We make spray finishing equipment and sell it through dealers to shops that coat metal and plastic parts.
They ask for a wall-mounted, six-axis painting robot arm that hangs inside the booth, complete with spray gun; we expect to sell 300 a year.

1. Carry 5 kg at the tool face, and stand an emergency stop at three times that weight (150 N).
2. Reach at least 1,100 mm from the first axis to the centre of the wrist.
3. Turn the first three axes at 160 deg/s or more, and the wrist's three at 320 deg/s or more.
4. Swing at least 50 degrees to either side, and bend the wrist at least 125 degrees each way.
5. Return to a point within ±0.2 mm.
6. Work in paint mist and explosive solvent vapour, and be certifiable for Zone 1 under IEC 60079. The booth has clean air in 12 mm hoses, at 0.3 bar at most.
7. Run from a cabinet outside the booth: three-phase 200 V, 1.5 kVA.
8. Hang under the booth's top beam, a 220 mm square steel tube with an 8 mm wall, with the first axis 810 mm below the beam. The hanging frame is part of the supply and at most 1,000 mm wide. Robot, gun, frame and 1.3 m of beam weigh at most 420 kg.
9. Keep the trade's foot: 300 mm square, four 18 mm holes on a 260 mm square, and two 12 H7 pin holes, 102 mm along and 139 mm across from the middle, diagonally opposite.
10. Keep the trade's tool face: 36 h6 spigot, 20 H6 bore, four M5 on 27.5 mm, one 5 H7 pin hole.
11. The arm must not sink when power fails.
12. A dealer's fitters must be able to hoist it square onto the wall, and to change a motor, a belt or the wiring on site with hand tools.

We mill, turn, weld and assemble. Our suppliers offer forging, moulding, sheet work, casting in sand and dies, grinding, gear cutting, rubber parts, plating, painting, electronics and wiring.

The designer's answer:

**What hanging on a wall does to the axes**

1. **Gravity loads the first axis too.** It points out of the wall, so the arm's weight turns it as soon as it swings sideways. I budget 16 kg for the arms between shoulder and elbow, 21 kg at the elbow, 12 kg for the forearm and 5 kg for the wrist, all still to be weighed. Stretched level with the payload, the shoulder carries 9.81 × (16 × 0.2 + 21 × 0.55 + 12 × 0.88 + 5 × 1.06 + 5 × 1.17), about 360 N m. The elbow carries about 110 N m. The swivel, with the shoulder 240 mm off its axis and the turret's own weight added, carries about 450 N m at 60 degrees. At 90 degrees it would be about 520 N m, above its reducer's 490, so the range is ±60.

2. **Link lengths.** 240 mm to the shoulder, 520 mm to the elbow, then 130 mm across and 480 mm along to the wrist centre. Stretched, that is 240 + 520 + √(130² + 480²) = 1,257 mm.

**Keeping vapour from six motors**

3. **Purged housings, not flameproof motors.** Each kilogram of flameproof casing at the wrist adds 1.06 × 9.81 = 10 N m at the shoulder, where only about 20 N m is spare. Instead, air keeps base, connection box, turret, cable arm, elbow, forearm and wrist at a slight overpressure. At 0.3 bar the turret's cover sees 0.03 × 210 × 116 = 730 N, or 52 N on each of its 14 screws. FKM gaskets close all covers but the shoulder motor's, which is laid in liquid gasket. Lip seals run on steel tracks, since aluminium would wear. Those of C45 are to be hardened and ground, which the model doesn't call for yet.

4. **Two-sided lower arm.** The shoulder's reducer has its input gear in the middle, so cables cannot pass there. A hollow reducer of the swivel's size would need a 222 mm flange instead of 165, and a motor beside the axis. I put the drive in one arm and the wiring in a slim second arm, which turns on hollow trunnions. The drive arm holds nothing electric and needs no purge.

**Torque at each joint**

5. **Cycloidal reducers for the three heavy axes.** Their own main bearings carry the links.

| Axis | Needed, N m | Rated / peak, N m | Ratio |
|---|---|---|---|
| Swivel, 1.5 kW | 450 | 490 / 1,220 | 159 |
| Shoulder, 1 kW | 360 | 380 / 1,020 | 141 |
| Elbow, 400 W | 110 | 136 / 405 | 126 |
| Roll, 400 W | 10 | 18 / 52 | 80 |
| Bend, 150 W | 10 | 16 / 34 | 80 |
| Twist, 150 W | 5, with 5 kg 0.1 m off axis | 13 / 34 | 50 |

The arm's joint to the shoulder reducer slips at 9 × 40 kN × 0.15 × 0.044 m = 2,380 N m, and the elbow's at 6 × 24 kN × 0.15 × 0.034 m = 730 N m. Both lie above the peaks.

6. **Swivel motor beside the axis.** This leaves a 40 mm bore for the harness. A 20-tooth pinion drives a 98-tooth wheel ahead of the 32.54 to 1 reducer. The mesh's 0.08 mm of play shrinks to 0.08 / 73.5 / 32.54 × 1,407 = 0.05 mm at the tool face.

7. **Motors near the wrist's joints, not shafts and bevel gears.** Bevel gears of 25 mm radius with 0.03 mm of play would move the tool face 0.03 / 25 × 150 = 0.18 mm, nearly half the whole ±0.2 band. Strain wave units at the joints avoid that. Toothed belts drive roll and bend; the twist motor sits directly behind its unit. At the bend's peak its belt pulls (34 / 50 / 0.85 + 0.3) / 0.0255 = 43 N.

8. **Room for the gun at full bend.** The forearm is a fork round the wrist. The edges of its crotch are bevelled at 35 degrees, because the gun's mount lies along them at ±145 degrees.

**Stopping and holding**

9. **Brakes in every motor.** Times their ratios, they hold 1,275, 1,130 and 240 N m on the first three axes, and 152, 38 and 24 N m at the wrist.

10. **Buffers on axes 1 to 3.** Polyurethane on unhardened pins, 4 degrees outside the working ranges. The controller alone limits the wrist.

**Frame and housings**

11. **Welded S235 frame.** Two posts of 220 mm tube carry a 20 mm plate. With the arm straight out of the wall the foot sees about 800 N m, so each upper M16 bolt carries 800 / (2 × 0.26) = 1.5 kN. On sharp edges paint would be thin and fitters could cut their hands, so the plate, tubes and caps have a 1 mm bevel round their cut faces.

12. **Cast A356 housings.** A 5 mm aluminium wall weighs 13 kg/m²; even 3 mm welded steel weighs 24, with seams to seal. Sand cores form the closed hollows, and 300 sets a year suit sand patterns better than dies. The shapes get 1.2 degrees of draft as a rule, 3 mm of machining stock, and bosses that keep threads blind in purged rooms. The outside edges that milling leaves are as sharp as the frame's would be; they are broken 0.5 mm by hand before painting, and drawn sharp.

**Cables and hoses**

13. **Two inner harnesses, parted at the elbow.** Each crosses its joints along the axis in a loose braid, with 530 mm free at the roll and 345 mm at the bend. Acetal tubes with rounded mouths guard it at those two joints. Power and encoder plugs are of different families.

14. **Paint and air hoses outside.** They run as one bundle with 1,600 mm free between the clips on beam and shoulder, so a burst hose cannot flood a housing.

**Making**

- Sand casting, then milling: 12 patterns for housings and large covers.
- Turning: 6061 flanges, neck, hub and seal cap; C45 sleeves and trunnions, to be hardened and ground on their tracks.
- Laser cutting: flat covers, brackets, motor plates and wall plate.
- Gear cutting: swivel wheel and pinion, finish-hobbed from tempered 42CrMo4, so no later hardening warps the teeth.
- Cut from FKM sheet: ten kinds of gasket, 1 mm thick, squeezed to 0.8.
- Bought: motors, reducers, bearings, lip seals, belts, buffers, glands, connectors and gun.

**Assembly and service**

1. Build the swivel wheel and its bearing on the reducer's loose centre gear, then the reducer and stop dogs under the turntable, and bolt this to the base through the rear hatch.
2. Add the swivel motor, turret, shoulder drive and lower arm.
3. Build the elbow on a bench with its drive and neck, bolt it on, then slide on the cable arm.
4. Add forearm, wrist and bend belt; draw in the harnesses; fit the twist drive; close the covers.
5. Hoist by three M12 threads in the turret. With the shoulder at +120 and the elbow at −140 degrees the foot hangs square to its two pins.

For service, the swivel motor comes out through the turret's cover, and the shoulder motor behind its trunnion once the cable arm is off. The roll belt follows its motor out backward.

**Check against the brief**

- Payload and 150 N stop: to be tested. The shoulder has only about 5% of continuous torque spare when stretched level, and the swivel 8% at 60 degrees, both on budgeted masses. The links must be weighed before release; if they use this up, they need lighter castings or the axis a stronger drive.
- Reach: met, 1,257 mm for 1,100.
- Speed: met by ratio, 185 deg/s on the main axes for 160 and 360 or more at the wrist for 320, with no motor above 5,470 rpm; under load to be tested.
- Swing and bend: met, ±60 degrees for 50 and ±145 for 125. At full bend the gun's mount clears the forearm by an estimated 2.6 mm, and the wrist's front clears the screw heads in the crotch by about 1.5 mm.
- Repeatability: to be tested.
- Zone 1: to be tested and certified. Ketones swell FKM, so splashes of them need a trial, and gaskets and seals another rubber if they fail it. The unions take the booth's 12 mm air hoses; the purge flow through the 4 mm bore of the inner tube has to be worked out.
- Supply: 200 V met. The motors' ratings add up to 3.6 kW, so the demand of a painting cycle has to be worked out against 1.5 kVA, and then tested.
- Frame: width met, 876 mm for at most 1,000; height met, with the first axis 810 mm below the beam.
- Mass: met on the budget, 110 + 2 + 249 = 361 kg; with the 132 kg that the lifting threads are reckoned to carry, instead of 110, it is 383, still inside 420. The finished robot has to be weighed.
- Foot: met in size, 300 mm square, four 18 mm holes on 260 mm, two 12 mm pin holes at 102 and 139 mm.
- Tool face: met in size, 36 mm spigot, 20 H6 bore, four M5 on 27.5 mm, one 5 mm pin hole. The spigot's h6 and all pin holes' H7 are to be gauged on the first parts.
- Holding without power: met on all six axes; the tightest is the elbow, 240 N m against 110.
- Hoisting and site repairs: to be tested.

A hazard stays open: the gun can reach the wall plate and turret, so the controller must keep it off. Its limits for this have to be set, and proven at full speed, before release.

One need is missed, and must be met before release. The paint hoses bend to a radius of about 44 mm with swivel and shoulder at their negative ends, tighter than the 60 mm usual for flexing, and a cracked one would spray solvent paint into the booth. Their loop between beam and shoulder must be re-laid to keep 60 mm in every pose, clear of the spray; its free length and the places of its two clips have to be worked out together. The model still has the tight hose loop.

design.py (build123d, millimetres) builds the pieces and their assembly, and ends with product, the parts list, where each made piece names the folder of its shop programs. Its other words: bodies: what moves as one, the first standing still; joins: how the copies of a body hold; joints: a tree, each at 0 in the pose drawn; loops: pins that close a linkage; couples: gears, screws, belts and cables; cables: drawn only; order: each copy with the way it comes from, and how far; show: about six seconds of the product at work; stands: false if it is held, hung or bolted down; mounted: what a wall, door or bench holds; yearly: how many are made in a year; spec: the ratings, loads, sizes and flows of such a product; drives: what moves each axis; tools: tool points with their payload; harnesses: wires and cables with their ends, holds and runs, cut to length; tolerances: datums, sizes and fits that matter, by piece. Part 1 of 5:

FILE: design.py
"""Six-axis painting robot, wall-mounted in a spray booth's hanging frame, with its gun and hoses.

Each link is drawn in a frame on its own axis. Base and turret: z out of the wall, x down.
Lower arm: z toward the elbow. Elbow, forearm and wrist: x toward the tool. y is always along the pitch axes.
"""
import math
from functools import cache
from typing import NamedTuple

from build123d import *


class Screws(NamedTuple):
    """A set of screws: thread, length, what they clamp, where they stand on their face, and their washer (diameter, thickness, hole)."""
    m: int
    length: int
    grip: float
    spots: list
    kind: str = "ISO4762"
    washer: tuple = ()

    @property
    def web(self):  # what they clamp without the washer
        return self.grip - self.washer[1] if self.washer else self.grip

    @property
    def sink(self):  # diameter of the counterbore
        return self.washer[0] + 2 if self.washer else SINK[self.m]

    @property
    def thread(self):  # depth of the tapped thread
        return math.ceil(self.length - self.grip + 2 * PITCH[self.m])

    @property
    def drill(self):  # depth of the tap drill
        return math.ceil(self.thread + 2 * PITCH[self.m])


class BottomedScrews(Screws):
    """Screws in a thin wall of a purged room: their holes are drilled flat and no deeper than the tap needs, and stay blind"""

    @property
    def thread(self):
        return self.length - self.grip + TAP_LEAD * PITCH[self.m]

    @property
    def drill(self):
        return self.thread + TAP_LEAD * PITCH[self.m]


class Stop(NamedTuple):
    """A hard stop: an unhardened pin, which bends in a crash before its socket yields, in a polyurethane buffer"""
    pin: int
    depth: int
    d: int
    length: int

    def reach(self, r, half):
        """Degrees from the buffer, at the end of the range, to the middle of a lug that is twice half wide."""
        return OVERRUN + math.degrees(math.asin((self.d / 2 + half) / r))


def polar(r, angle, x=0, y=0):
    return x + r * math.cos(math.radians(angle)), y + r * math.sin(math.radians(angle))


def ring(d, count, start=0):
    return [polar(d / 2, start + 360 * k / count) for k in range(count)]


def grid(xs, ys):
    return [(x, y) for x in xs for y in ys]


def at_x(x, way=1, z=0):
    return Plane((x, 0, z), x_dir=(0, way, 0), z_dir=(way, 0, 0))


def at_y(y, way=1, x=0, z=0):
    return Plane((x, y, z), x_dir=(1, 0, 0), z_dir=(0, way, 0))


def at_z(z, way=1, x=0):
    return Plane((x, 0, z), x_dir=(1, 0, 0), z_dir=(0, 0, way))


def clip_eye(d):
    """Where the bundle lies in a P-clip whose screw is at the origin."""
    return -d / 2 - 9, 0, d / 2 + 3


# Metric threads: pitch, tap drill, clearance hole, counterbore
PITCH = {3: 0.5, 4: 0.7, 5: 0.8, 6: 1, 8: 1.25, 10: 1.5, 12: 1.75, 16: 2}
TAP_DRILL = {3: 2.5, 4: 3.3, 5: 4.2, 6: 5, 8: 6.8, 10: 8.5, 12: 10.2, 16: 14}
TAP_LEAD = 1.5  # pitches that a bottoming tap goes past the screw, and stays off the floor
CLEAR = {3: 3.4, 4: 4.5, 5: 5.5, 6: 6.6, 8: 9, 10: 11, 16: 18}
SINK = {3: 6.5, 4: 8, 5: 10, 6: 11, 8: 15, 10: 18, 16: 32}
DRAFT, STOCK, WALL, LEAD = 1.2, 3, 5, 0.4  # foundry draft, machining stock, cast wall, lead-ins
GASKET_SHEET, GASKET = 1, 0.8  # FKM of 55 Shore A, as cut and as squeezed by its screws' torque
COVER_T, HATCH_T = 5, 4  # flat covers, so stiff that they keep the gasket squeezed midway between their screws
PRINT = 20  # how far a core stands out of its casting
SLIP = 0.06  # a pilot's clearance
TIGHT, SNUG, JOURNAL, OVERSIZE = 0.08, 0.02, 0.01, 0.3  # interference of sleeves, outer rings and diamond pins, inner rings, rubber
SLIDE = 0.02  # each ball bearing has one ring pressed, and the other slides with this play
PLAIN_M6, PLAIN_M12 = (12, 1.6, 6.4), (24, 2.5, 13)
HARD_M8, HARD_M10, SERRATED_M4, SERRATED_M6 = (16, 1.6, 8.4), (20, 2, 10.5), (8, 0.5, 4.3), (11, 0.7, 6.4)  # washers: those of 300 HV spread a head's load, the serrated ones earth a cover
CLOCK_PIN, CLOCK_DEPTH = 6, 7  # diamond pins that clock reducers, flanges and hubs on their pilots
GAUGE, NOTCH = 6, 2  # at an axis's zero a gauge of this size drops into the holes or notches of both its links

# Axes
AXIS_HEIGHT = 911.5  # swivel axis above the gun's lowest point
SHOULDER_X, SHOULDER_Z = 240, 510
LOWER_ARM, ELBOW_OFFSET, FOREARM, WRIST_TO_FLANGE = 520, 130, 480, 150  # reach to the wrist centre 1257
SHOULDER_POSE, ELBOW_POSE = -30, 50
SWIVEL_RANGE, SHOULDER_RANGE, ELBOW_RANGE = (-60, 60), (-65, 120), (-140, 70)
OVERRUN, BIG_STOP, SMALL_STOP = 4, Stop(20, 44, 40, 36), Stop(16, 31, 32, 24)  # buffers meet so many degrees outside these ranges

# Hanging frame
POST, POST_WALL, POST_Y, POST_TOP, BEAM_LENGTH = 220, 8, 328, -810, 1300
POST_CAP, BEAM_CLIP_FACE = 4, Plane((POST / 2, -50, BEAM_LENGTH / 2 + 160), (0, 0, 1), (1, 0, 0))
PLATE_T, PLATE_W, PLATE_TOP, PLATE_END = 20, 620, -508, 228
REST_HOLES = grid((197,), (-135, 135))  # tapped, for a bar that the robot rests on while it is bolted up

FOOT, FOOT_T, DRUM_R, BASE_TOP = 300, 22, 166, 208
FOOT_BOLTS = Screws(16, 45, FOOT_T + 3, grid((-130, 130), (-130, 130)), "ISO4017")
FOOT_PINS, FOOT_PIN_D, FLUTE_D = [(102, 139), (-102, -139)], 12, 42
FOOT_PIN_L, FOOT_PIN_IN = 40, 18
TRUNK_END, TRUNK_W, TRUNK_H = -315, 248, 170
TRUNK_FLANGE = 22  # under its risers; it thins toward the foot, so that it freezes from there
DECK_LOW, DECK_TOP, FLOOR, ROOF = 96, 112, 22, 188
DECK_T = 13  # carries the arm's tilting moment, up to 1550 N m
HATCH_D, HATCH_SEAT, HATCH_DEPTH = 164, 204, 8
HATCH_SCREWS = Screws(5, 12, HATCH_T + GASKET, ring(184, 10, 18), "ISO7380")
BOX_W, BOX_H, BOX_L, BOX_Z, BOX_R, ENTRY_T = 218, 156, 146, 88, 20, 10
BOX_MOUTH, BOX_FLOOR, LEDGE = (150, 110, 14), 10, 20
BOX_SCREWS = Screws(6, 20, BOX_FLOOR + GASKET + SERRATED_M6[1], grid((-86, 86), (-32, 32)), washer=SERRATED_M6)
ENTRY_SCREWS = Screws(6, 20, ENTRY_T + GASKET + SERRATED_M6[1], grid((-96, 96), (-65, 65)) + grid((0,), (-68, 68)), washer=SERRATED_M6)
LID, LID_MOUTH, LID_WALL = (162, 106, 12), (130, 74, 14), 12  # the way to the plugs and the cell
LID_FACE, LID_SEAT = at_y(BOX_H / 2 - 5, 1, 0, BOX_L / 2), (LID[0] + 2, LID[1] + 2, LID[2] + 1)
LID_SCREWS = Screws(4, 12, COVER_T + GASKET + SERRATED_M4[1], grid((-72, -24, 24, 72), (-45, 45)) + grid((-73, 73), (0,)), "ISO7380", SERRATED_M4)
GLANDS, GLAND_THREAD, GLAND_L, UNIONS, UNION_THREAD = grid((-60, 60), (22,)), 50, 182, grid((0,), (-28, 22)), 16
POWER_CABLE_D, SIGNAL_CABLE_D, GLAND_NECK = 20, 9.8, 22
BRACKET_T, BRACKET_FOOT, SHELF_L, SHELF_W, MAST_L, MAST_W = 3, 22, 118, 144, 160, 20
MAST_SCREWS = Screws(5, 12, BRACKET_T, grid((-14, 14), (0,)))
BRACKET_SCREWS, FOOT_HOLE = MAST_SCREWS._replace(length=16, grip=2 * BRACKET_T), 15
SHELF_Z, MAST_X = BOX_Z - BOX_MOUTH[1] / 2 + LEDGE + 2 * BRACKET_T, -36
BOARD, BOARD_AT, BOARD_T, STANDOFF, STANDOFF_D = (70, 66, 3), (47, 36), 1.6, 8, 4.2
BOARD_SCREWS = Screws(3, 6, BOARD_T, grid((-30, 30), (-28, 28)), "ISO7045")
CELL_D, CELL_L, CELL_SCREW = 15, 52, Screws(4, 8, 2.2, [(91, 36)])
CLINCH_D, EARTH_WASHER = 5.4, SERRATED_M4[1]
EARTH_SCREW, LINK_EARTH = Screws(4, 8, EARTH_WASHER + 1, [(0, 0)]), (45, 125)
SHELF_EARTHS = {"feeder": (100, -20), "strap": (30, -62), "turret bond": (24, -6), "cable arm bond": (24, -20), "elbow bond": (24, -34)}
BLOCK_AT, BLOCK_SCREWS = (56, -37), Screws(4, 10, 4, grid((0,), (-28, 28)))
SWIVEL_SEAL, SLEEVE_BORE, SLEEVE_L, SLEEVE_LEAD = (240, 270, 15), 230, 28, (233, 9)  # the seal and its track, with a lead-in to DIN 3760
DECK_PILOT = 5

# Turret
FLANGE_R, TABLE_LOW, TABLE_TOP, FLANGE_T = 210, 212, 230, 12
ZERO_LUG, ZERO_AT = (24, 26), [(-FLANGE_R - 4, 0)]  # on the rims of turntable and turret, with the hole for the swivel's gauge
SKIRT_LOW, SKIRT_TOP, GEAR_ROOF, GEAR_ROOM = 168, 210, 208, 154
HEAD_R, HEAD_X, HEAD_FRONT, HEAD_TOP = 142, -14, 68, 485
CHEST_W, CHEST_FRONT, NECK_W, BARREL_R = 230, 166, 200, 90
RAMP_X, RAMP_ANGLE, RAMP_PAD = -92, 20, 3
RAMP_COVER, RAMP_MOUTH, RAMP_AT = (240, 146, 14), (210, 116, 12), (138, 11)  # the swivel's motor passes the mouth, and a driver reaches its screws
RAMP_FACE = Plane(Plane((RAMP_X, 0, HEAD_TOP)).location * Rot(0, -RAMP_ANGLE, 0) * Pos(*RAMP_AT, RAMP_PAD))
RAMP_SCREWS = Screws(5, 14, COVER_T + GASKET, grid(range(-108, 109, 54), (-65.5, 65.5)) + grid((-112.5, 112.5), (-22, 22)), "ISO7380")
TURRET_RING = ring(384, 10, 18)
TURRET_SCREWS, REAR_SCREWS = Screws(8, 25, 9, TURRET_RING[1:-1]), Screws(8, 20, 8, TURRET_RING[::9])  # the two under the shoulder go in from behind
TURRET_PINS, DOWEL_D, DOWEL_IN = ring(384, 2, 36), 8, 10
# Three blind M12 threads in the turret's head take swivel lifting eyes; in service, hexagon screws keep the paint out of them.
# With the shoulder at +120 and the elbow at -140 the robot hangs 350 under them from a spreader, its foot square to the wall's pins, and they carry 21, 39 and 72 kg
LIFT_SCREW, LIFT_X, LIFT_Y, LIFT_BOSS = Screws(12, 25, PLAIN_M12[1], [(0, 0)], "ISO4017", PLAIN_M12), -56, 143, 28
LIFT_FACES, LIFT_PAD = [at_y(way * LIFT_Y, way, LIFT_X, z) for way, z in ((-1, 348), (-1, 402), (1, 294))], at_y(-LIFT_Y, -1, LIFT_X, 358)
LIFT_DEPTH, LIFT_CONES = 38, [(36, 5), (36, 5), (66, 25)]  # bosses behind them, by foot and slope: the one without a pad spreads its load into the wall
PORT, PORT_PITCH, PORT_SPOT, GREASE_WAY, LONG_WAY = Screws(10, 8, 0, [(0, 0)]), 1, 14, 6, 9  # grease ports M10 x 1
# The swivel's grease goes in under the drum, through the deck and the reducer into the gears' room, and out at the turntable's rim
SWIVEL_INLET, INLET_AT, SWIVEL_OUTLET = at_x(DRUM_R - 3, 1, DECK_LOW + 8), 64, at_x(FLANGE_R - 2, 1, (TABLE_LOW + TABLE_TOP) / 2)
TABLE_POCKETS = (28, 34, [polar(98, angle) for angle in range(60, 301, 20)])
MODULE, PINION_TEETH, WHEEL_TEETH, GEAR_LOW, GEAR_W, BACKLASH = 1.5, 20, 98, 188, 16, 0.04
SWIVEL_MOTOR_X = MODULE * (PINION_TEETH + WHEEL_TEETH) / 2
TUBE_D, TUBE_BORE, TUBE_TOP, TUBE_LEAD = 48, 40, 238, (44, 7)  # its seal goes on lip first, over a lead-in of 16 degrees
WHEEL_PILOT, WHEEL_BEARING, TUBE_SEAL = 64, (60, 78, 10), (48, 62, 8)
WHEEL_SEAT = WHEEL_BEARING[2] + 0.6  # the centre gear locates the wheel, so this bearing's outer ring floats clear of its seat's floor
WHEEL_SCREWS = Screws(5, 16, 9, ring(78, 6))
WHEEL_HOLES = (20, GEAR_W, ring(112, 12, 15))
STOP_R, DOG, DOG_H = 186, (30, 52, 4), 34  # two dogs, bolted behind the turntable, meet the base's buffer
SWIVEL_STOP, DOG_SCREWS = at_z(TRUNK_H + 2, 1, -STOP_R), Screws(10, 40, 23, grid((0,), (-14, 14)))
DOG_SEATS = [Plane(Rot(0, 0, side * (180 - SWIVEL_RANGE[1] - BIG_STOP.reach(STOP_R, DOG[1] / 2))) * at_z(TABLE_LOW - 1, -1, STOP_R).location) for side in (1, -1)]
NAME_PLATE_X, NAME_SCREWS = -99, Screws(3, 6, 1, grid((-106,), (-72, 72)), "ISO7380")

# Shoulder and elbow: levels along y
DRIVE_FACE, HUB_FACE, CASE_SEAT, HUB_FLOOR, CARRIER_FACE, ARM_OUT = 103, 123, 131, 172, 176, 215
MOTOR_FACE, TRACK_FOOT = 86, HUB_FACE - 2
ARM_IN, ARM_PART, ARM_SLOPE, SHOULDER_HUB_R, ELBOW_HUB_R = 140, 150, 2, 103, 88
HAUNCH_T, HAUNCH_SLOPE, HAUNCH_ROOT = 12, 7, 6  # inside, the lower arm's outer wall thickens toward each reducer's boss
HOSE_PAD, HOSE_D, CLIP_SCREW = ARM_OUT + 2, 26, Screws(6, 12, 2.2, [(0, 0)])
SHOULDER_STOP_R, SHOULDER_STOP_ANGLE, TURRET_LUG_TOP = 122, 48, HUB_FACE - 3  # the lugs take the buffer over its whole length
TURRET_LUGS = [SHOULDER_STOP_ANGLE - limit - math.copysign(BIG_STOP.reach(SHOULDER_STOP_R, 12), limit) for limit in SHOULDER_RANGE]
SIDE_FACE, LINK_FACE, LINK_BEARING, LINK_BACK, LINK_RIM, LINK_COVER_H = -116, -118, -132, -148, -186, 23
LINK_CLIPS, LINK_CLIP_FACE = CLIP_SCREW._replace(spots=grid((45,), (205, 315))), -166
LINK_R, LINK_EDGE, RIM = 76, -22, 13
TRUNNION_FIT, TRUNNION_BORE, TRUNNION_IN, FLOAT = 76, 64, 15, 0.5  # the elbow's bearing floats so far each way
TRUNNION_SHANK = TRUNNION_FIT + 0.1  # H7/u6, which stays tight in warm aluminium
MOTOR_COVER_D, MOTOR_COVER_SPIGOT, MOTOR_COVER_SCREWS = 160, 5, Screws(5, 16, 7, ring(147, 8, 22.5))  # the shoulder's motor comes out behind its trunnion
LINK_BEARING_SIZE, LINK_SEAL, CIRCLIP = (80, 100, 10), (85, 100, 9), (76.5, 86, 2.5)
RETAINER, RETAINER_SCREWS = (119, 95), Screws(5, 10, 2, ring(110, 3, 60), "ISO7380")
LINK_SCREWS = Screws(4, 16, 8 + GASKET, [polar(LINK_R - RIM / 2, side * 55 * k, 0, z) for side, z in ((-1, 0), (1, LOWER_ARM)) for k in (1, 2, 3, 4)]  # no more than 78 apart
                     + grid((LINK_R - RIM / 2,), [LOWER_ARM * k / 7 for k in range(8)]) + grid((LINK_EDGE + RIM / 2,), [LOWER_ARM / 2 + 74 * k for k in range(-2, 3)]))

# Elbow housing
HOUSING_W, HOUSING_BACK, HOUSING_FRONT, HOUSING_TOP, BOSS_R = 190, -90, 92, 234, 82
CAP_H, CAP_LOW, CAP_KNEE = 78, 4, 78
BACK_MOUTH, BACK_MOUTH_Z = (146, 176, 24), 121
CAP_SCREWS = Screws(5, 20, 10 + GASKET, [(0, 222)] + grid((-80, 80), (218,)) + grid((-62, 62), (18,)))
CAP_FLUTE = 20  # the three upper screws lie in open flutes
EYE_X, EYE_SCREW = -43, Screws(8, 13, 0, [(0, 0)])  # this eye lifts the elbow's sub-assembly alone, 21 kg
PAD_AT, PAD_SIZE, PAD_T = (50, 18), (54, 112), 6
PAD_SCREWS = Screws(6, 16, PAD_T, grid((-19, 19), (-47, 47)))
ELBOW_STOP_R, ELBOW_STOP_ANGLES, LUG_CORNER, LUG_TOP = 102, (-45, -90), 8, HUB_FACE - 6  # two buffers meet the flanks of the wedge on the housing's side
LUG_ANGLES = [angle + limit + math.copysign(SMALL_STOP.reach(ELBOW_STOP_R, LUG_CORNER - 1), limit) for angle, limit in zip(ELBOW_STOP_ANGLES, ELBOW_RANGE[::-1])]
WEDGE_KNEE, WEDGE_SLOPE = 106, 14
# The tie bar carries a clip for each of the two harnesses, the second on the roll axis, and a wing on which they are plugged together
TIE_FACE, TIE_SCREWS = at_x(HOUSING_BACK, -1, 72), Screws(4, 10, BRACKET_T, grid((-64, 64), (0,)) + [(78, 110)])
ARM_CLIP_D, FORE_CLIP_D, WRIST_CLIP_D, SMALL_CLIP_SCREW = 15, 12, 7, CELL_SCREW._replace(spots=[(0, 0)])
TIE_TAB, TAB_TOP, TAB_L, TAB_HOLE = (-24, 12), ELBOW_OFFSET - TIE_FACE.origin.Z - clip_eye(FORE_CLIP_D)[2], 30, (clip_eye(FORE_CLIP_D)[0], 19)
TIE_WING, TIE_HOLE, WING_SPOTS = (28, 56, -6, 130, 4), (22, 16), {"power": (42, 82), "air": (42, 102), "encoders": (42, 121)}
ELBOW_EARTHS = EARTH_SCREW._replace(spots=grid((78.5,), (125, 150)))

# Roll axis: levels along x
NECK_D, NECK_END, ROLL_SEAT, FOREARM_FACE, COLLAR_D = 176, 180, 140, 200, 170
NECK_PILOT, SPIGOT, ROLL_SEAL, FOREARM_MOUTH, HUB_RECESS = 136, 4, (100, 120, 10), 116, 76
ROLL_SLEEVE_BORE, ROLL_LEAD = 92, (94, 7)  # the seal's track, with a lead-in to DIN 3760
NECK_SCREWS = Screws(6, 70, 59, ring(152, 4, 45))
FOREARM_SCREWS = Screws(6, 20, 10, ring(140, 6, 30))
NECK_PIN, FOREARM_PIN = (78, 56), [(70, 0)]
# The harness turns in the roll tube and in the stub's bush: both are of acetal, with a radius on each mouth and their screws sunk in a collar
ROLL_TUBE_D, ROLL_TUBE_BORE, ROLL_TUBE_END, ROLL_COLLAR_D, BUSH_BORE = 27, 21, 80, 47, 36
TUBE_MOUTHS, BUSH_MOUTHS, GUIDE_COLLAR = (2, 4), (2, 6), 6
ROLL_TUBE_SCREWS, BUSH_SCREWS = Screws(3, 8, 2.5, ring(37, 3)), Screws(3, 8, 2.5, ring(58, 3))

# Belts, HTD 5M, 9 wide
BELT_PITCH, BELT_W, BELT_LAND, MOTOR_TEETH, DRIVEN_TEETH, ROLL_BELT_TEETH, BEND_BELT_TEETH = 5, 9, 0.57, 20, 32, 45, 100
GROOVE_W, GROOVE_DEPTH, GROOVE_FLANK, GROOVE_TIP = 3.2, 2.2, 6, 0.5
BELT_TOOTH = [(-1.9, 0), (-1.5, 0.45), (-1.1, 1.6), (0, 2.06), (1.1, 1.6), (1.5, 0.45), (1.9, 0)]
PULLEY_W, PULLEY_RIM, PULLEY_FLANGE, PULLEY_PILOT, MOTOR_PLATE_T, ROLL_PLATE_T = 12, 54, 35, 3, 4, 8

# Forearm and wrist
FORE_W, FORE_H, FORE_START, CROTCH, SLOT_W, PRONG_SEAT = 190, 136, 208, 334, 108, 63
FORE_CLIP, FORE_CLIP_FACE = Screws(6, 10, 2.2, [(-105, 13)]), -72
FORE_EARTHS, FORE_PAD, FORE_PAD_SPOT = EARTH_SCREW._replace(spots=grid(FORE_CLIP.spots[0][:1], (31, -31))), (22, 80, 6), 88  # on the clip's pad
CROTCH_FACE, CROTCH_SEAT, CROTCH_HOLE, CROTCH_CAP = at_x(CROTCH - STOCK), 86, 70, (82, 98, 24)  # the driver's way to the roll hub's screws
CROTCH_SCREWS = Screws(4, 12, COVER_T + GASKET, grid((-35, 35), (-26, 26)) + grid((0,), (-43, 43)), "ISO7380")
CROTCH_BEVEL, CROTCH_SLOPE = 15, 35  # the gun adapter lies along these bevels at the ends of the bend's range
SIDE_COVER_H, SIDE_COVER_R = 34, 63
SIDE_SCREWS = Screws(4, 12, 4 + GASKET, grid((-244, -100), (-56.5, 56.5)) + [(56.5, 0)])
WRIST_W, WRIST_H, WRIST_TAIL, WRIST_FRONT, WRIST_CHEEK, WRIST_WALL = 98, 124, -104, 88, 52, 5
BEND_FACE, BEND_HEADS, BEND_SEAT = 50, 37, 52
# On the drive side a sleeve on the reducer's nose reaches into a groove in the wrist's cheek, where the lip seal runs on it
PRONG_BORE, BEND_SEAL, BEND_LEAD, BEND_GROOVE = 67, (65, 75, 6), (61, 4), (58, 68, 13)
STUB_BEARING, STUB_SEAL, STUB_BORE = (50, 62, 6), (50, 62, 5), 42
TAIL_COVER, TAIL_MOUTH, TAIL_WALL = (92, 104, 14), (66, 76, 14), 15
# A lug behind the tail's mouth takes the harness's clip and the earth screw, and the purge air comes in through the cheek
WRIST_LUG_FACE, WRIST_LUG, WRIST_LUG_T, WRIST_LUG_SEAT, CHEEK_HOLE = at_x(WRIST_TAIL + TAIL_WALL + 2, -1), (-54, -14, -24, 10, 4), 10, (-32, -8, -31, 14, 6), 18
WRIST_LUG_TAPS = EARTH_SCREW._replace(spots=grid((-24,), (0, -16)))
TAIL_SCREWS = Screws(4, 12, COVER_T + GASKET, grid((-37, 37), (-43, 43)) + grid((-39.5, 39.5), (0,)) + grid((0,), (-45, 45)), "ISO7380")
TWIST_MOTOR_X, TWIST_SEAT, NOSE_END, NOSE_PILOT, SEAL_CAP_END, NOSE_EDGE = 82, 118, 125, 74, 143, 4
NOSE_SCREWS = Screws(5, 25, 16, grid((-28, 28), (-48, 48)))
NOZZLE_FACE, NOZZLE_THREAD, NOZZLE_L = at_y(FORE_W / 2, 1, 243), Screws(12, 12, 0, [(0, 0)]), 26  # M12 x 1, under the belt's cover
FLANGE_SEAL = (55, 63, 5)
TOOL_SPIGOT, TOOL_STEP, TOOL_BORE, TOOL_PCD, TOOL_PIN, TOOL_PIN_DEPTH = 36, 5, 20, 27.5, 5, 6
TOOL_DRILL, TOOL_SCREWS = 10.3, Screws(5, 20, 13, ring(TOOL_PCD, 4, 45))

# Gun bracket
ADAPTER_D, ADAPTER_L, ADAPTER_FLAT, GUN_ARM_T = 68, 58, 29, 8
GUN_ARM_ROOT, GUN_ARM_TAIL = 46, 20  # the arm's round tail and its screws stay clear of the forearm at any twist
ADAPTER_SCREWS = Screws(6, 16, GUN_ARM_T, grid((GUN_ARM_ROOT,), (-10, 10)))
GUN_X, GUN_Z = 232, -14
GUN_SCREWS = Screws(6, 16, GUN_ARM_T, grid((GUN_X + 8,), (GUN_Z - 12, GUN_Z + 12)))


class Motor(NamedTuple):
    """AC servomotor with a spring-applied 24 V brake and a serial absolute encoder"""
    frame: int
    diagonal: int
    flange: int
    stator: int
    brake: int
    encoder: int
    pilot: int
    shaft: int
    reach: int
    key: int
    sockets: int
    screws: Screws


BIG_MOTOR = Motor(100, 130, 10, 96, 32, 22, 95, 16, 40, 5, 68, Screws(6, 20, 10, ring(115, 4, 45)))
SWIVEL_MOTOR = BIG_MOTOR._replace(stator=114)
MID_MOTOR = Motor(60, 80, 7, 70, 36, 20, 50, 14, 30, 5, 49, Screws(5, 16, 7, ring(70, 4, 45)))
SMALL_MOTOR = Motor(40, 54, 6, 68, 32, 18, 30, 8, 25, 3, 28, Screws(4, 12, 6, ring(46, 2, 45)))
MOTOR_SPIGOT, KEY_ROOM = 2.5, 0.3
DRAW_SCREW, PULLEY_SCREW = Screws(5, 12, 6, [(0, 0)]), Screws(3, 8, 0, [(0, 0)], "ISO4026")  # keep input gears and pulleys on the motors' keyed shafts
TWIST_DRAW_SCREW, ROLL_SET_SCREW = Screws(3, 8, 3, [(0, 0)]), PULLEY_SCREW._replace(length=5)


class Cycloid(NamedTuple):
    """Two-stage cycloidal reducer with its own angular-contact main bearings"""
    flange: int
    pilot: int
    carrier: int
    gears: int
    hub: int
    housing_bore: int
    ring_d: int
    seal: tuple
    input_seal: tuple
    motor: Motor
    case_screws: Screws
    carrier_screws: Screws
    case_pin: list
    carrier_pin: list


CASE_FLANGE, CASE_PILOT = 20, 16
TRACK_WALL, TRACK_LEAD = 3.5, (3.6, 5)  # the output seals run on steel sleeves, whose lead-in of 20 degrees reaches over the reducer's flange
SHOULDER_GEAR = Cycloid(165, 130, 112, 104, 30, 134, 200, (170, 190, 8), (30, 47, 7), BIG_MOTOR, Screws(8, 65, 48, ring(150, 8, 22.5)),
                        Screws(10, 30, 12 + HARD_M10[1], ring(88, 9), washer=HARD_M10), [(0, 75)], [polar(48, 20)])  # at 40 kN a screw the arm slips at 2380 N m
ELBOW_GEAR = Cycloid(135, 108, 92, 88, 25, 108, 168, (140, 160, 8), (25, 40, 7), MID_MOTOR, Screws(6, 60, 48, ring(123, 8, 22.5)),
                     Screws(8, 25, 10 + HARD_M8[1], ring(68, 6), washer=HARD_M8), [(0, 62)], [polar(34, 30)])  # at 24 kN a screw the arm slips at 730 N m
# Hollow cycloidal reducer of the swivel
SWIVEL_FLANGE, SWIVEL_PILOT, SWIVEL_CARRIER, SWIVEL_BORE, CENTRE_GEAR_D = 222, 182, 150, 52, 90
SWIVEL_CASE_SCREWS = Screws(8, 35, CASE_FLANGE, ring(204, 8, 22.5))
SWIVEL_CARRIER_SCREWS, SWIVEL_PIN = Screws(10, 35, DECK_TOP - DECK_LOW + HARD_M10[1], ring(120, 8, 22.5), washer=HARD_M10), [(0, 60)]


class Wave(NamedTuple):
    """Closed strain wave unit with a crossed roller output bearing"""
    flange: int
    thick: int
    body: int
    depth: float
    face: int
    tail: float
    bore: int
    shaft: int
    output: int
    input: int
    flange_spots: list
    output_spots: list
    input_spots: list


WAVE_25 = Wave(115, 9, 90, 27.5, 21, 33.5, 29, 35, 76, 42, ring(102, 8, 22.5), ring(57, 8), ring(35.5, 3))
WAVE_17 = Wave(84, 7, 64, 28.5, 20, 35.5, 19, 24, 54, 32, ring(74, 6, 30), ring(44, 6, 30), ring(25.5, 3))
TWIST_WAVE = WAVE_17._replace(depth=22, tail=30)  # not hollow: its wave generator has no bearings of its own, and floats on an Oldham hub on the motor's shaft
OUTPUT_PILOT = 2
ROLL_CASE_SCREWS, ROLL_HUB_SCREWS = Screws(4, 16, WAVE_25.thick, WAVE_25.flange_spots), Screws(5, 16, 10, WAVE_25.output_spots)
BEND_CASE_SCREWS, BEND_SCREWS = BottomedScrews(3, 12, WAVE_17.thick, WAVE_17.flange_spots), Screws(3, 20, BEND_FACE - BEND_HEADS, WAVE_17.output_spots)
TWIST_CASE_SCREWS, FLANGE_SCREWS = Screws(3, 25, 19, WAVE_17.flange_spots), Screws(3, 10, 3.5, WAVE_17.output_spots)
ROLL_PULLEY_SCREWS, INPUT_SCREWS = Screws(3, 16, PULLEY_W, WAVE_25.input_spots), Screws(3, 16, PULLEY_W, WAVE_17.input_spots)


def pitch_r(teeth):
    return teeth * BELT_PITCH / (2 * math.pi)


def tip_d(teeth):
    return round(2 * (pitch_r(teeth) - BELT_LAND), 2)


def belt_centres(teeth):
    """The distance of the two pulleys that a belt of so many teeth asks for."""
    straight = (teeth - (MOTOR_TEETH + DRIVEN_TEETH) / 2) * BELT_PITCH
    return (straight + math.sqrt(straight ** 2 - 8 * (pitch_r(DRIVEN_TEETH) - pitch_r(MOTOR_TEETH)) ** 2)) / 4


ROLL_CENTRES, BEND_CENTRES = belt_centres(ROLL_BELT_TEETH), belt_centres(BEND_BELT_TEETH)
MOTOR_PLATE, PLATE_SCREWS = (44, 84, 14), Screws(4, 12, MOTOR_PLATE_T, grid((4,), (-35, 35)))  # slots tension the belt
ROLL_PLATE, ROLL_WINDOW = [(19, 43, 12), (-24, 24, 6)], [(20, 46, 8), (-8, 36, 8), (-24, 24, 8)]  # half the roll motor's plate, and half its way into the housing
ROLL_PLATE_SCREWS = Screws(6, 20, ROLL_PLATE_T + PLAIN_M6[1], grid((17,), (-44, 44)), washer=PLAIN_M6)

BASE = Plane((0, 0, AXIS_HEIGHT), x_dir=(0, 0, -1), z_dir=(0, -1, 0)).location
ARM = BASE * Pos(SHOULDER_X, 0, SHOULDER_Z) * Rot(0, SHOULDER_POSE, 0)
ELBOW = ARM * Pos(0, 0, LOWER_ARM) * Rot(0, ELBOW_POSE, 0)
FORE = ELBOW * Pos(0, 0, ELBOW_OFFSET)
WRIST = FORE * Pos(FOREARM, 0, 0)
TOOL = WRIST * Pos(WRIST_TO_FLANGE, 0, 0)

# ---------------------------------------------------------------- features
UP, DOWN = (Align.CENTER, Align.CENTER, Align.MIN), (Align.CENTER, Align.CENTER, Align.MAX)
CUT = Mode.SUBTRACT


def outline(circles, inset=0):
    """A face of arcs and tangents, counterclockwise round circles (x, y, r); a negative r is a hollow."""
    circles = [(Vector(x, y), r - inset) for x, y, r in circles]
    lines = []
    for (a, ra), (b, rb) in zip(circles, circles[1:] + circles[:1]):
        out = (b - a).normalized().rotate(Axis.Z, -math.degrees(math.acos((ra - rb) / (b - a).length)))
        lines.append(Edge.make_line(a + out * ra, b + out * rb))
    arcs = [Edge.make_tangent_arc(a @ 1, a % 1, b @ 0) for a, b in zip(lines, lines[1:] + lines[:1])]
    return Face(Wire([edge for pair in zip(lines, arcs) for edge in pair]))


def symmetric(circles, inset=0):
    """The outline round these circles and their mirror images across the x axis."""
    return outline(circles + [(x, -y, r) for x, y, r in reversed(circles)], inset)


def oblong(w, h, r, x=0, y=0):
    return outline([(x + u * (w / 2 - r), y + v * (h / 2 - r), r) for u, v in ((1, -1), (1, 1), (-1, 1), (-1, -1))])


def span(x0, x1, y0, y1, r):
    return oblong(x1 - x0, y1 - y0, r, (x0 + x1) / 2, (y0 + y1) / 2)


def disc(d, x=0, y=0):
    return Face(Wire.make_circle(d / 2, Plane((x, y, 0))))


def drafted(plane, face, up, down=0, edge=0, draft=DRAFT):
    """A body that a pattern can leave: drawn both ways from its parting plane, with its far edges rounded."""
    with BuildPart() as body:
        for amount, way in ((up, 1), (down, -1)):
            if amount:
                extrude(plane * face if way > 0 else -(plane * face), amount, taper=draft)
        if edge:
            ends = body.faces().filter_by(Plane(plane.origin, z_dir=plane.z_dir))
            fillet([e for f in ends if abs(plane.to_local_coords(f.center()).Z) > 1 for e in f.edges()], edge)
    return body.part


def broken(points, size=LEAD):
    """A half section (diameter, level), with a lead-in on every square outside corner."""
    corners, out = [Vector(d / 2, z) for d, z in points], []
    sense = sum(a.cross(b).Z for a, b in zip(corners, corners[1:] + corners[:1]))
    for a, b, c in zip(corners[-1:] + corners, corners, corners[1:] + corners[:1]):
        u, v = (b - a).normalized(), (c - b).normalized()
        out += [b - u * size, b + v * size] if b.X > 0 and u.cross(v).Z * math.copysign(1, sense) > 0.99 else [b]
    return [(round(2 * p.X, 3), round(p.Y, 3)) for p in out]


def broken_outside(points):
    """The same, but the bore's two corners, which are its first and last points, stay square."""
    return [points[0], *broken(points)[2:-2], points[-1]]


def turned(points, plane=None):
    """A body of revolution about the plane's normal, from its half section (diameter, level)."""
    with BuildPart() as body:
        with BuildSketch(Plane.XZ):
            Polygon(*[(d / 2, z) for d, z in points], align=None)
        revolve(axis=Axis.Z)
    return plane * body.part if plane else body.part


def blend(part, body, radius):
    """Joins a body to the part, with a foundry fillet along the seam."""
    before = part.part
    add(body)
    fillet([e for e in part.edges() if all(skin.distance_to(e @ 0.37) < 1e-3 for skin in (before.shell(), body.shell()))], radius)


def bore(plane, d, depth, spots=((0, 0),), lead=0):
    """Round holes down from a face."""
    with Locations(plane):
        with Locations(*spots):
            Cylinder(d / 2, depth, align=DOWN, mode=CUT)
            if lead:
                Cone(d / 2, d / 2 + lead, lead, align=DOWN, mode=CUT)


def seat(plane, d, depth, spots=((0, 0),)):
    """A bore that takes a pilot, a bearing or a seal: it has a lead-in."""
    bore(plane, d, depth, spots, LEAD)


def faced(plane, face, height=STOCK + 5):
    """Takes the stock off above a face."""
    extrude(plane * face, height, mode=CUT)


def tapped(plane, screws, through=0):
    bore(plane, screws.m, through or screws.thread, screws.spots)
    if not through:
        bore(plane, TAP_DRILL[screws.m], screws.drill, screws.spots)


def grease_port(plane, length, spot=0, way=GREASE_WAY):
    """A seat for a taper plug, and the way on to the grease; spot is the height that is faced off first."""
    if spot:
        faced(plane, disc(PORT_SPOT), spot)
    for d, depth in ((PORT.m, PORT.thread), (PORT.m - PORT_PITCH, PORT.drill), (way, length)):
        bore(plane, d, depth)


def cleared(plane, screws, sink=0):
    """Clearance holes up from the tapped face, and counterbores so high over the heads' seats."""
    bore(plane.offset(screws.grip), CLEAR[screws.m], screws.grip, screws.spots)
    if sink:
        bore(plane.offset(screws.web + sink), screws.sink, sink, screws.spots)


def reamed(plane, d, depth, spots=((0, 0),)):
    """Blind holes for pins: the drill goes a little deeper than the reamer."""
    bore(plane, d, depth, spots)
    bore(plane, d - 0.2, depth + 1, spots)


def pin_hole(plane, spots):
    reamed(plane, CLOCK_PIN, CLOCK_DEPTH + 1, spots)


def zero_notch(plane, r, angle, depth):
    """A slot for the gauge, from the radius r out through the rim."""
    with BuildSketch(plane) as slot:
        with PolarLocations(r + 15, 1, angle):
            SlotOverall(30, GAUGE)
    extrude(slot.sketch, -depth, mode=CUT)


def flat(face, thickness, *holes, window=None):
    """A piece cut from sheet; holes are (diameter, places)."""
    with BuildPart() as sheet:
        with BuildSketch():
            add(face)
            if window:
                add(window, mode=CUT)
            for d, spots in holes:
                with Locations(*spots):
                    Circle(d / 2, mode=CUT)
        extrude(amount=thickness)
    return sheet.part


# ---------------------------------------------------------------- outer bodies of the castings, with their machining stock
def base_plan(inset=0):
    """The drum and the trunk that leads up to the connection box."""
    side, waist = TRUNK_W / 2, 30
    nook = -math.sqrt((DRUM_R + waist) ** 2 - (side + waist) ** 2) - 1
    end = TRUNK_END - 2 * STOCK + 16.2
    return outline([(0, 0, DRUM_R), (nook, side + waist, -waist), (end, side - 16, 16), (end, 16 - side, 16), (nook, -side - waist, -waist)], inset)


def stop_pad():
    """Carries the swivel's buffer and takes its gauge."""
    return outline([(0, 0, BIG_STOP.d / 2 + 1), (ZERO_AT[0][0] + STOP_R, 0, 9)])


@cache
def base_blank():
    ground = Plane.XY.offset(-STOCK)
    with BuildPart() as blank:
        add(drafted(ground, base_plan(), TRUNK_H + STOCK, edge=6))
        for spot in FOOT_BOLTS.spots[:2]:  # flutes for the upper bolts' socket wrench
            add(drafted(at_z(TRUNK_H), disc(FLUTE_D, *spot), 0, TRUNK_H), mode=CUT)
        add(drafted(Plane.XY.offset(TRUNK_H - 10), disc(2 * DRUM_R - 10), BASE_TOP + STOCK - TRUNK_H + 10))
        add(drafted(SWIVEL_STOP.offset(-6), stop_pad(), 6 + STOCK, draft=3))
        add(drafted(ground, oblong(FOOT, FOOT, 20), FOOT_T + 2 + STOCK, edge=2))
    return blank.part


def head_plan(inset=0):
    return outline([(HEAD_X, 0, HEAD_R), (HEAD_FRONT - 8, 18 - HEAD_R, 14), (HEAD_FRONT - 14, HEAD_R - 18, 14)], inset)


def chest_plan(inset=0):
    side = CHEST_W / 2
    return outline([(20, side - 16, 16), (20, 16 - side, 16), (CHEST_FRONT - 54, 56 - side, 56), (CHEST_FRONT - 57, side - 56, 56)], inset)


def neck_profile(inset=0, ramp=0):
    """The turret's neck from the side: the ramp, the shoulder's barrel and the slope under it."""
    heel = polar(20 + ramp, RAMP_ANGLE - 90, *polar(-6, RAMP_ANGLE, RAMP_X, HEAD_TOP))
    return outline([(SHOULDER_X, SHOULDER_Z - ramp / 2, BARREL_R - ramp / 2), (*heel, 20), (100, 330, 20)], inset)


def tower(plan, low, top, edge):
    """An upright body of the turret; it leans by the draft, so that its top falls away from the parting on y = 0."""
    return drafted(at_z(low - 10), plan, top - low + 10, edge=edge, draft=0).rotate(Axis((0, 0, (low + top) / 2), (1, 0, 0)), -DRAFT)


def both_halves(low):
    """Gives the foot its draft too, and mirrors the side that leans outward."""
    split(bisect_by=at_z(low).rotated((DRAFT, 0, 0)))
    split(bisect_by=Plane.XZ, keep=Keep.BOTTOM)
    mirror(about=Plane.XZ)


@cache
def turret_blank():
    with BuildPart() as blank:
        add(tower(disc(2 * FLANGE_R), TABLE_TOP - 2 * STOCK, TABLE_TOP + FLANGE_T + 2, 3))
        blend(blank, tower(head_plan(), TABLE_TOP, HEAD_TOP, 11) + tower(chest_plan(), TABLE_TOP + 1, HEAD_TOP - 24, 12), 8)
        both_halves(TABLE_TOP - 2 * STOCK)
        add(drafted(Plane.XZ, neck_profile(), NECK_W / 2, NECK_W / 2, edge=9))
        add(drafted(at_y(80, 1, SHOULDER_X, SHOULDER_Z), disc(2 * BARREL_R - 5), DRIVE_FACE + STOCK - 80))
        add(drafted(at_y(-80, -1, SHOULDER_X, SHOULDER_Z), disc(MOTOR_COVER_D + 1), DRIVE_FACE + STOCK - 80))
        add(drafted(Plane(RAMP_FACE.origin, RAMP_FACE.x_dir, (0, -1, 0)), oblong(RAMP_COVER[0] + 3, 16, 1.8, 0, -4), RAMP_COVER[1] / 2, RAMP_COVER[1] / 2))  # pad of the cover
        add(drafted(LIFT_PAD.offset(-24), span(-24, 24, -120, 68, 14), 24 + STOCK, draft=3))  # pad of two lifting threads
        add(drafted(LIFT_FACES[2].offset(-16), disc(LIFT_BOSS), 16 + STOCK, draft=3))
        add(drafted(Plane.XZ, span(-FLANGE_R - ZERO_LUG[0] / 2, -FLANGE_R + ZERO_LUG[0] / 2, TABLE_TOP - STOCK, TABLE_TOP + FLANGE_T, 2), ZERO_LUG[1] / 2, ZERO_LUG[1] / 2))
        for angle in TURRET_LUGS:
            lug = outline([(*polar(r, angle, SHOULDER_X, SHOULDER_Z), half) for r, half in ((BARREL_R - 6, 16), (SHOULDER_STOP_R - 2, 13))])
            add(drafted(Plane.XZ, lug, 6, TURRET_LUG_TOP, edge=3))
    return blank.part


@cache
def turret_core():
    with BuildPart() as core:
        add(tower(head_plan(WALL), TABLE_TOP - 50, HEAD_TOP - WALL - 1, 5))
        add(tower(chest_plan(WALL), TABLE_TOP - 45, HEAD_TOP - 24 - WALL, 6))
        both_halves(TABLE_TOP - 50)
        add(drafted(Plane.XZ, neck_profile(WALL + 1, 6), NECK_W / 2 - WALL - 1, NECK_W / 2 - WALL - 1, edge=5))
        add(drafted(at_y(DRIVE_FACE + 20, -1, SHOULDER_X, SHOULDER_Z), disc(2 * BARREL_R - 2), 48, edge=4), mode=CUT)  # ring for the reducer's screws
        add(drafted(at_y(-DRIVE_FACE - 20, 1, SHOULDER_X, SHOULDER_Z), disc(2 * BARREL_R - 2), 37, edge=4), mode=CUT)  # ring for the motor cover's screws
        for way in (1, -1):
            add(drafted(at_y(way * 60, way, SHOULDER_X, SHOULDER_Z), disc(SHOULDER_GEAR.housing_bore - 5), 80))
        for spot in NAME_SCREWS.spots:  # bosses keep these threads blind
            add(drafted(at_z(HEAD_TOP), disc(13, *spot), 0, 13, edge=2, draft=3), mode=CUT)
        for face, (foot, slope) in zip(LIFT_FACES, LIFT_CONES):
            add(drafted(face, disc(foot), 0, LIFT_DEPTH, edge=4, draft=slope), mode=CUT)
        add(drafted(RAMP_FACE.offset(-30), oblong(*RAMP_MOUTH), 56, draft=0))
    return core.part


def link_plan(inset=0):
    """The cable arm: two round ends, and a shank that is flush with their lower side."""
    waist = 50
    rise = math.sqrt((LINK_R + waist) ** 2 - (LINK_EDGE - waist) ** 2) + 4
    return outline([(0, 0, LINK_R), (0, LOWER_ARM, LINK_R), (LINK_EDGE - waist, LOWER_ARM - rise, -waist), (LINK_EDGE - waist, rise, -waist)], inset)


def arm_plan(inset=0):
    return outline([(0, 0, SHOULDER_HUB_R), (0, LOWER_ARM, ELBOW_HUB_R), (-104, LOWER_ARM - 140, -80), (-108, 158, -80)], inset)


def arm_body(inset):
    """The lower arm's beam, which grows thinner toward the elbow."""
    parting = at_y(ARM_PART, -1)
    with BuildPart() as body:
        add(drafted(parting, arm_plan(inset), 0, ARM_OUT - ARM_PART + 10))
        split(bisect_by=at_y(ARM_OUT - inset).rotated((ARM_SLOPE, 0, 0)), keep=Keep.BOTTOM)
        fillet(body.faces().sort_by(Axis.Y)[-1].edges(), 20 - inset)
        add(drafted(parting, arm_plan(inset), ARM_PART - ARM_IN - inset, edge=3 if inset else 8))
    return body.part


ARM_HUBS = ((0, SHOULDER_HUB_R, SHOULDER_GEAR), (LOWER_ARM, ELBOW_HUB_R, ELBOW_GEAR))
# Each stop of the lower arm: its size, its face, and its angle about its hub
ARM_STOPS = [(stop, at_y(HUB_FACE, -1, *polar(r, angle, 0, z)), angle) for stop, r, angles, z in (
    (BIG_STOP, SHOULDER_STOP_R, [SHOULDER_STOP_ANGLE], 0), (SMALL_STOP, ELBOW_STOP_R, ELBOW_STOP_ANGLES, LOWER_ARM)) for angle in angles]


@cache
def lower_arm_blank():
    with BuildPart() as blank:
        add(arm_body(0))
        for z, r, _ in ARM_HUBS:
            add(drafted(at_y(ARM_PART, -1), disc(2 * r - 1, 0, z), ARM_PART - HUB_FACE + STOCK))
        for stop, face, angle in ARM_STOPS:
            add(drafted(face.offset(HUB_FACE - ARM_PART), outline([(0, 0, stop.pin / 2 + 8), (*polar(-32, angle), stop.pin + 4)]), ARM_PART - HUB_FACE + STOCK))
        add(drafted(at_y(ARM_OUT - 6), disc(60), HOSE_PAD - ARM_OUT + 6 + STOCK, draft=5))
    return blank.part

def arm_boss(z, gear):
    """The boss for a reducer, on a haunch that spreads its tilting moment into the outer wall."""
    d, run = gear.carrier + 16, HAUNCH_T / math.tan(math.radians(HAUNCH_SLOPE))
    outside = at_y(ARM_OUT - z * math.tan(math.radians(ARM_SLOPE)), 1, 0, z).rotated((ARM_SLOPE, 0, 0))
    with BuildPart() as boss:
        add(turned([(0, -HAUNCH_T), (d - 2 * WALL, -HAUNCH_T), (d + 2 * run, 0), (0, ARM_OUT - HUB_FLOOR)], outside))
        blend(boss, drafted(at_y(ARM_OUT, -1), disc(d, 0, z), ARM_OUT - HUB_FLOOR + STOCK, edge=3, draft=2), HAUNCH_ROOT)
    return boss.part


@cache
def lower_arm_core():
    with BuildPart() as core:
        add(arm_body(WALL))
        for z, r, gear in ARM_HUBS:
            add(drafted(at_y(ARM_PART + 2, -1), disc(2 * (r - WALL) - 3, 0, z), ARM_PART - HUB_FACE - gear.seal[2] - WALL + 2, edge=3))
            add(turned([(0, -20), (gear.flange + 1, -20), (gear.flange + 1, -6), (gear.seal[1] - 5, -6), (gear.seal[1] - 7, 33), (0, 33)], at_y(HUB_FACE, -1, 0, z)))
            add(arm_boss(z, gear), mode=CUT)
            add(drafted(at_y(ARM_PART, -1), disc(gear.carrier / 2 - 2, 0, z), 0, ARM_OUT - ARM_PART - 16 - z * math.tan(math.radians(ARM_SLOPE)), edge=4, draft=3))
        for stop, face, _ in ARM_STOPS:
            add(drafted(face, disc(stop.pin + 19), 0, stop.depth + 9, edge=3), mode=CUT)
    return core.part


LINK_PARTING, RIM_PARTING = at_y(LINK_RIM - STOCK, -1), at_z(-STOCK)


@cache
def cable_arm_blank():
    with BuildPart() as blank:
        add(drafted(LINK_PARTING, link_plan(), 0, LINK_BACK - LINK_RIM + STOCK, edge=6))
        for z in (0, LOWER_ARM):
            add(drafted(LINK_PARTING, disc(2 * LINK_R - 1, 0, z), 0, LINK_FACE - LINK_RIM + 2 * STOCK))
    return blank.part


@cache
def cable_arm_core():
    with BuildPart() as core:
        add(drafted(LINK_PARTING, link_plan(RIM), PRINT, LINK_BACK - LINK_RIM + STOCK - WALL, edge=4, draft=2))
        for z in (0, LOWER_ARM):
            add(drafted(LINK_PARTING, disc(2 * (LINK_R - RIM) - 4, 0, z), 0, LINK_BEARING - LINK_RIM - 8, edge=4, draft=2))
            add(drafted(LINK_PARTING, disc(90, 0, z), 0, 90, draft=2))
        for x, z in [*LINK_CLIPS.spots, LINK_EARTH]:  # pads of the harness clips and the earth screw
            add(drafted(at_y(LINK_BACK - 3, -1), span(x - 28, x + 22, z - 11, z + 11, 6), LINK_BACK - LINK_CLIP_FACE, draft=3), mode=CUT)
    return core.part


def cable_arm_cover_blank():
    return drafted(RIM_PARTING, link_plan(), LINK_COVER_H + STOCK, edge=12, draft=3)


def cable_arm_cover_core():
    return drafted(RIM_PARTING, link_plan(RIM), LINK_COVER_H + STOCK - WALL, PRINT, edge=5, draft=3)


def elbow_wedge(plan, inset=0):
    """The housing's drive side swells toward the hub."""
    with BuildPart() as wedge:
        add(drafted(at_y(80), plan, LUG_TOP - inset - 80, edge=3, draft=2))
        split(bisect_by=at_y(LUG_TOP - inset, 1, 0, WEDGE_KNEE).rotated((WEDGE_SLOPE, 0, 0)), keep=Keep.BOTTOM)
    return wedge.part


@cache
def elbow_housing_blank():
    with BuildPart() as blank:
        add(drafted(Plane.XZ, span(HOUSING_BACK - 40, HOUSING_FRONT + 40, -40, HOUSING_TOP, 24), HOUSING_W / 2, HOUSING_W / 2, edge=18))
        add(drafted(Plane.XZ, span(HOUSING_BACK - STOCK - 1, HOUSING_FRONT + STOCK + 1, -4, 300, 6), 100, 100), mode=Mode.INTERSECT)
        add(drafted(Plane.XZ, disc(2 * BOSS_R + 14), HOUSING_W / 2 + 2, HOUSING_W / 2 + 2, edge=4))
        for way, level, r in ((1, DRIVE_FACE, BOSS_R), (-1, -SIDE_FACE, LINK_R + 2)):
            add(drafted(at_y(way * 80, way), disc(2 * r), level + STOCK - 80))
        front, back = [[(*polar(r, -angle), LUG_CORNER) for r in (BOSS_R - 4, ELBOW_STOP_R + 2)] for angle in LUG_ANGLES]
        add(elbow_wedge(outline([*back, (-36, -200, 12), (62, -200, 12), *front[::-1]])))
        add(drafted(Plane.XZ, oblong(PAD_SIZE[0] + 2, 19, 2, PAD_AT[0], HOUSING_TOP - 3), PAD_SIZE[1] / 2 - PAD_AT[1], PAD_SIZE[1] / 2 + PAD_AT[1]))
        add(turned([(0, -12), (28, -12), (28, 5), (0, 6.5)], at_z(HOUSING_TOP, 1, EYE_X)))
    return blank.part


def cap_rim(inset=0):
    return span(inset - HOUSING_W / 2 + 1, HOUSING_W / 2 - 1 - inset, CAP_LOW + inset, HOUSING_TOP - 2 - inset, max(18 - inset, 8))


def cap_body(inset, roof):
    """The elbow's rear cover, on its rim: its lower side slants."""
    slant = math.degrees(math.atan2(CAP_H - 14, CAP_KNEE - CAP_LOW))
    with BuildPart() as body:
        extrude(Plane.XY.offset(-STOCK) * cap_rim(inset), CAP_H + STOCK - roof, taper=3)
        split(bisect_by=Plane((0, CAP_KNEE, CAP_H)).rotated((slant, 0, 0)).offset(-roof), keep=Keep.BOTTOM)
        fillet([e for e in body.edges().filter_by(Axis.X) if abs(e.center().Y - CAP_KNEE) < 10], 30)
        fillet([e for e in body.edges() if e.bounding_box().min.Z > 0 and not (e.bounding_box().size.X > 100 and abs(e.center().Y - CAP_KNEE) < 20)], 3 if inset else 9)
    return body.part


def cap_flutes(width, floor):
    """Open toward the top, and at the corners to the side as well."""
    r = width / 2
    return [drafted(at_z(CAP_H + 1), span(x - r - 40 * (x < 0), x + r + 40 * (x > 0), y - r, y + 40, r - 1), 0, CAP_H + 1 - floor, draft=2) for x, y in CAP_SCREWS.spots[:3]]


def elbow_cover_blank():
    with BuildPart() as blank:
        add(cap_body(0, 0))
        add(cap_flutes(CAP_FLUTE, CAP_SCREWS.grip), mode=CUT)
    return blank.part


def elbow_cover_core():
    with BuildPart() as core:
        add(cap_body(7, WALL))
        add(cap_flutes(CAP_FLUTE + 2 * WALL + 1, -STOCK - 1), mode=CUT)
        for spot in CAP_SCREWS.spots[3:]:  # metal round the lower screws
            add(drafted(Plane.XY.offset(CAP_H), disc(28, *spot), 0, CAP_H + STOCK + 1, draft=2), mode=CUT)
        add(drafted(RIM_PARTING, cap_rim(6), 0, PRINT, draft=3))
    return core.part


def fork_plan(inset=0):
    """The forearm's side."""
    r = FORE_H / 2
    return outline([(FOREARM, 0, r), (FORE_START + 11, r - 12, 12), (FORE_START + 11, 12 - r, 12)], inset)


@cache
def forearm_blank():
    with BuildPart() as blank:
        add(drafted(Plane.XZ, fork_plan(), FORE_W / 2 + STOCK + 1, FORE_W / 2 + STOCK + 1, edge=10, draft=0))
        add(drafted(Plane.XY, span(FORE_START - 0.5, 2 * FOREARM, -FORE_W / 2 - STOCK - 0.5, FORE_W / 2 + STOCK + 0.5, 10), FORE_H, FORE_H), mode=Mode.INTERSECT)
        add(turned([(0, FOREARM_FACE - 5), (COLLAR_D, FOREARM_FACE - 2), (COLLAR_D, FOREARM_FACE + 30), (FORE_H - 6, CROTCH - 14), (0, CROTCH - 14)], Plane.YZ))
        for way in (1, -1):  # the slot widens from the parting
            add(drafted(at_z(way * FORE_H, -way), span(CROTCH - 3, 2 * FOREARM, -SLOT_W / 2 - 3, SLOT_W / 2 + 3, 12), FORE_H), mode=CUT)
            bevel = Plane((CROTCH - CROTCH_BEVEL, 0, way * FORE_H / 2), x_dir=(0, 1, 0), z_dir=Vector(0, 0, way).rotate(Axis.Y, way * CROTCH_SLOPE))
            add(drafted(bevel, oblong(SLOT_W - 12, 4 * CROTCH_BEVEL, 6), CROTCH_BEVEL, draft=-20), mode=CUT)
    return blank.part


def side_plan(inset=0):
    """A side cover, about the bend axis."""
    back = FORE_START - FOREARM + 4
    return outline([(0, 0, SIDE_COVER_R), (back + 22, SIDE_COVER_R - 22, 22), (back + 22, 22 - SIDE_COVER_R, 22)], inset)


@cache
def side_cover_blank():
    with BuildPart() as blank:
        loft([Plane.XY.offset(z) * side_plan(inset) for z, inset in ((-STOCK, 0), (12, 1), (SIDE_COVER_H, 18))], ruled=True)
        fillet(blank.faces().sort_by(Axis.Z)[-1].edges(), 3)
    return blank.part


def side_cover_core():
    return drafted(RIM_PARTING, outline([(0, 0, 52), (-236, 32, 20), (-236, -32, 20)]), SIDE_COVER_H + STOCK - 4, PRINT, edge=5, draft=14)


def wrist_profile(inset=0):
    tail, front, top = WRIST_TAIL - STOCK - 1, WRIST_FRONT + STOCK + 1, WRIST_H / 2
    return outline([(front + 20, 30 - top, 30), (front + 20, top - 30, 30), (-50, top - 60, 60), (tail - 20, top - 42, 30), (tail - 20, 42 - top, 30), (-50, 60 - top, 60)], inset)


@cache
def wrist_body_blank():
    with BuildPart() as blank:
        add(drafted(Plane.XZ, wrist_profile(), WRIST_W / 2, WRIST_W / 2, edge=14))
        add(drafted(Plane.XZ, span(WRIST_TAIL - STOCK, WRIST_FRONT + STOCK, -100, 100, 5), 60, 60), mode=Mode.INTERSECT)
        add(drafted(Plane.XZ, disc(84), WRIST_CHEEK + STOCK, WRIST_CHEEK + STOCK))
    return blank.part


# ---------------------------------------------------------------- cores, with their prints
TRUNK_FACE = at_x(TRUNK_END, -1, BOX_Z)
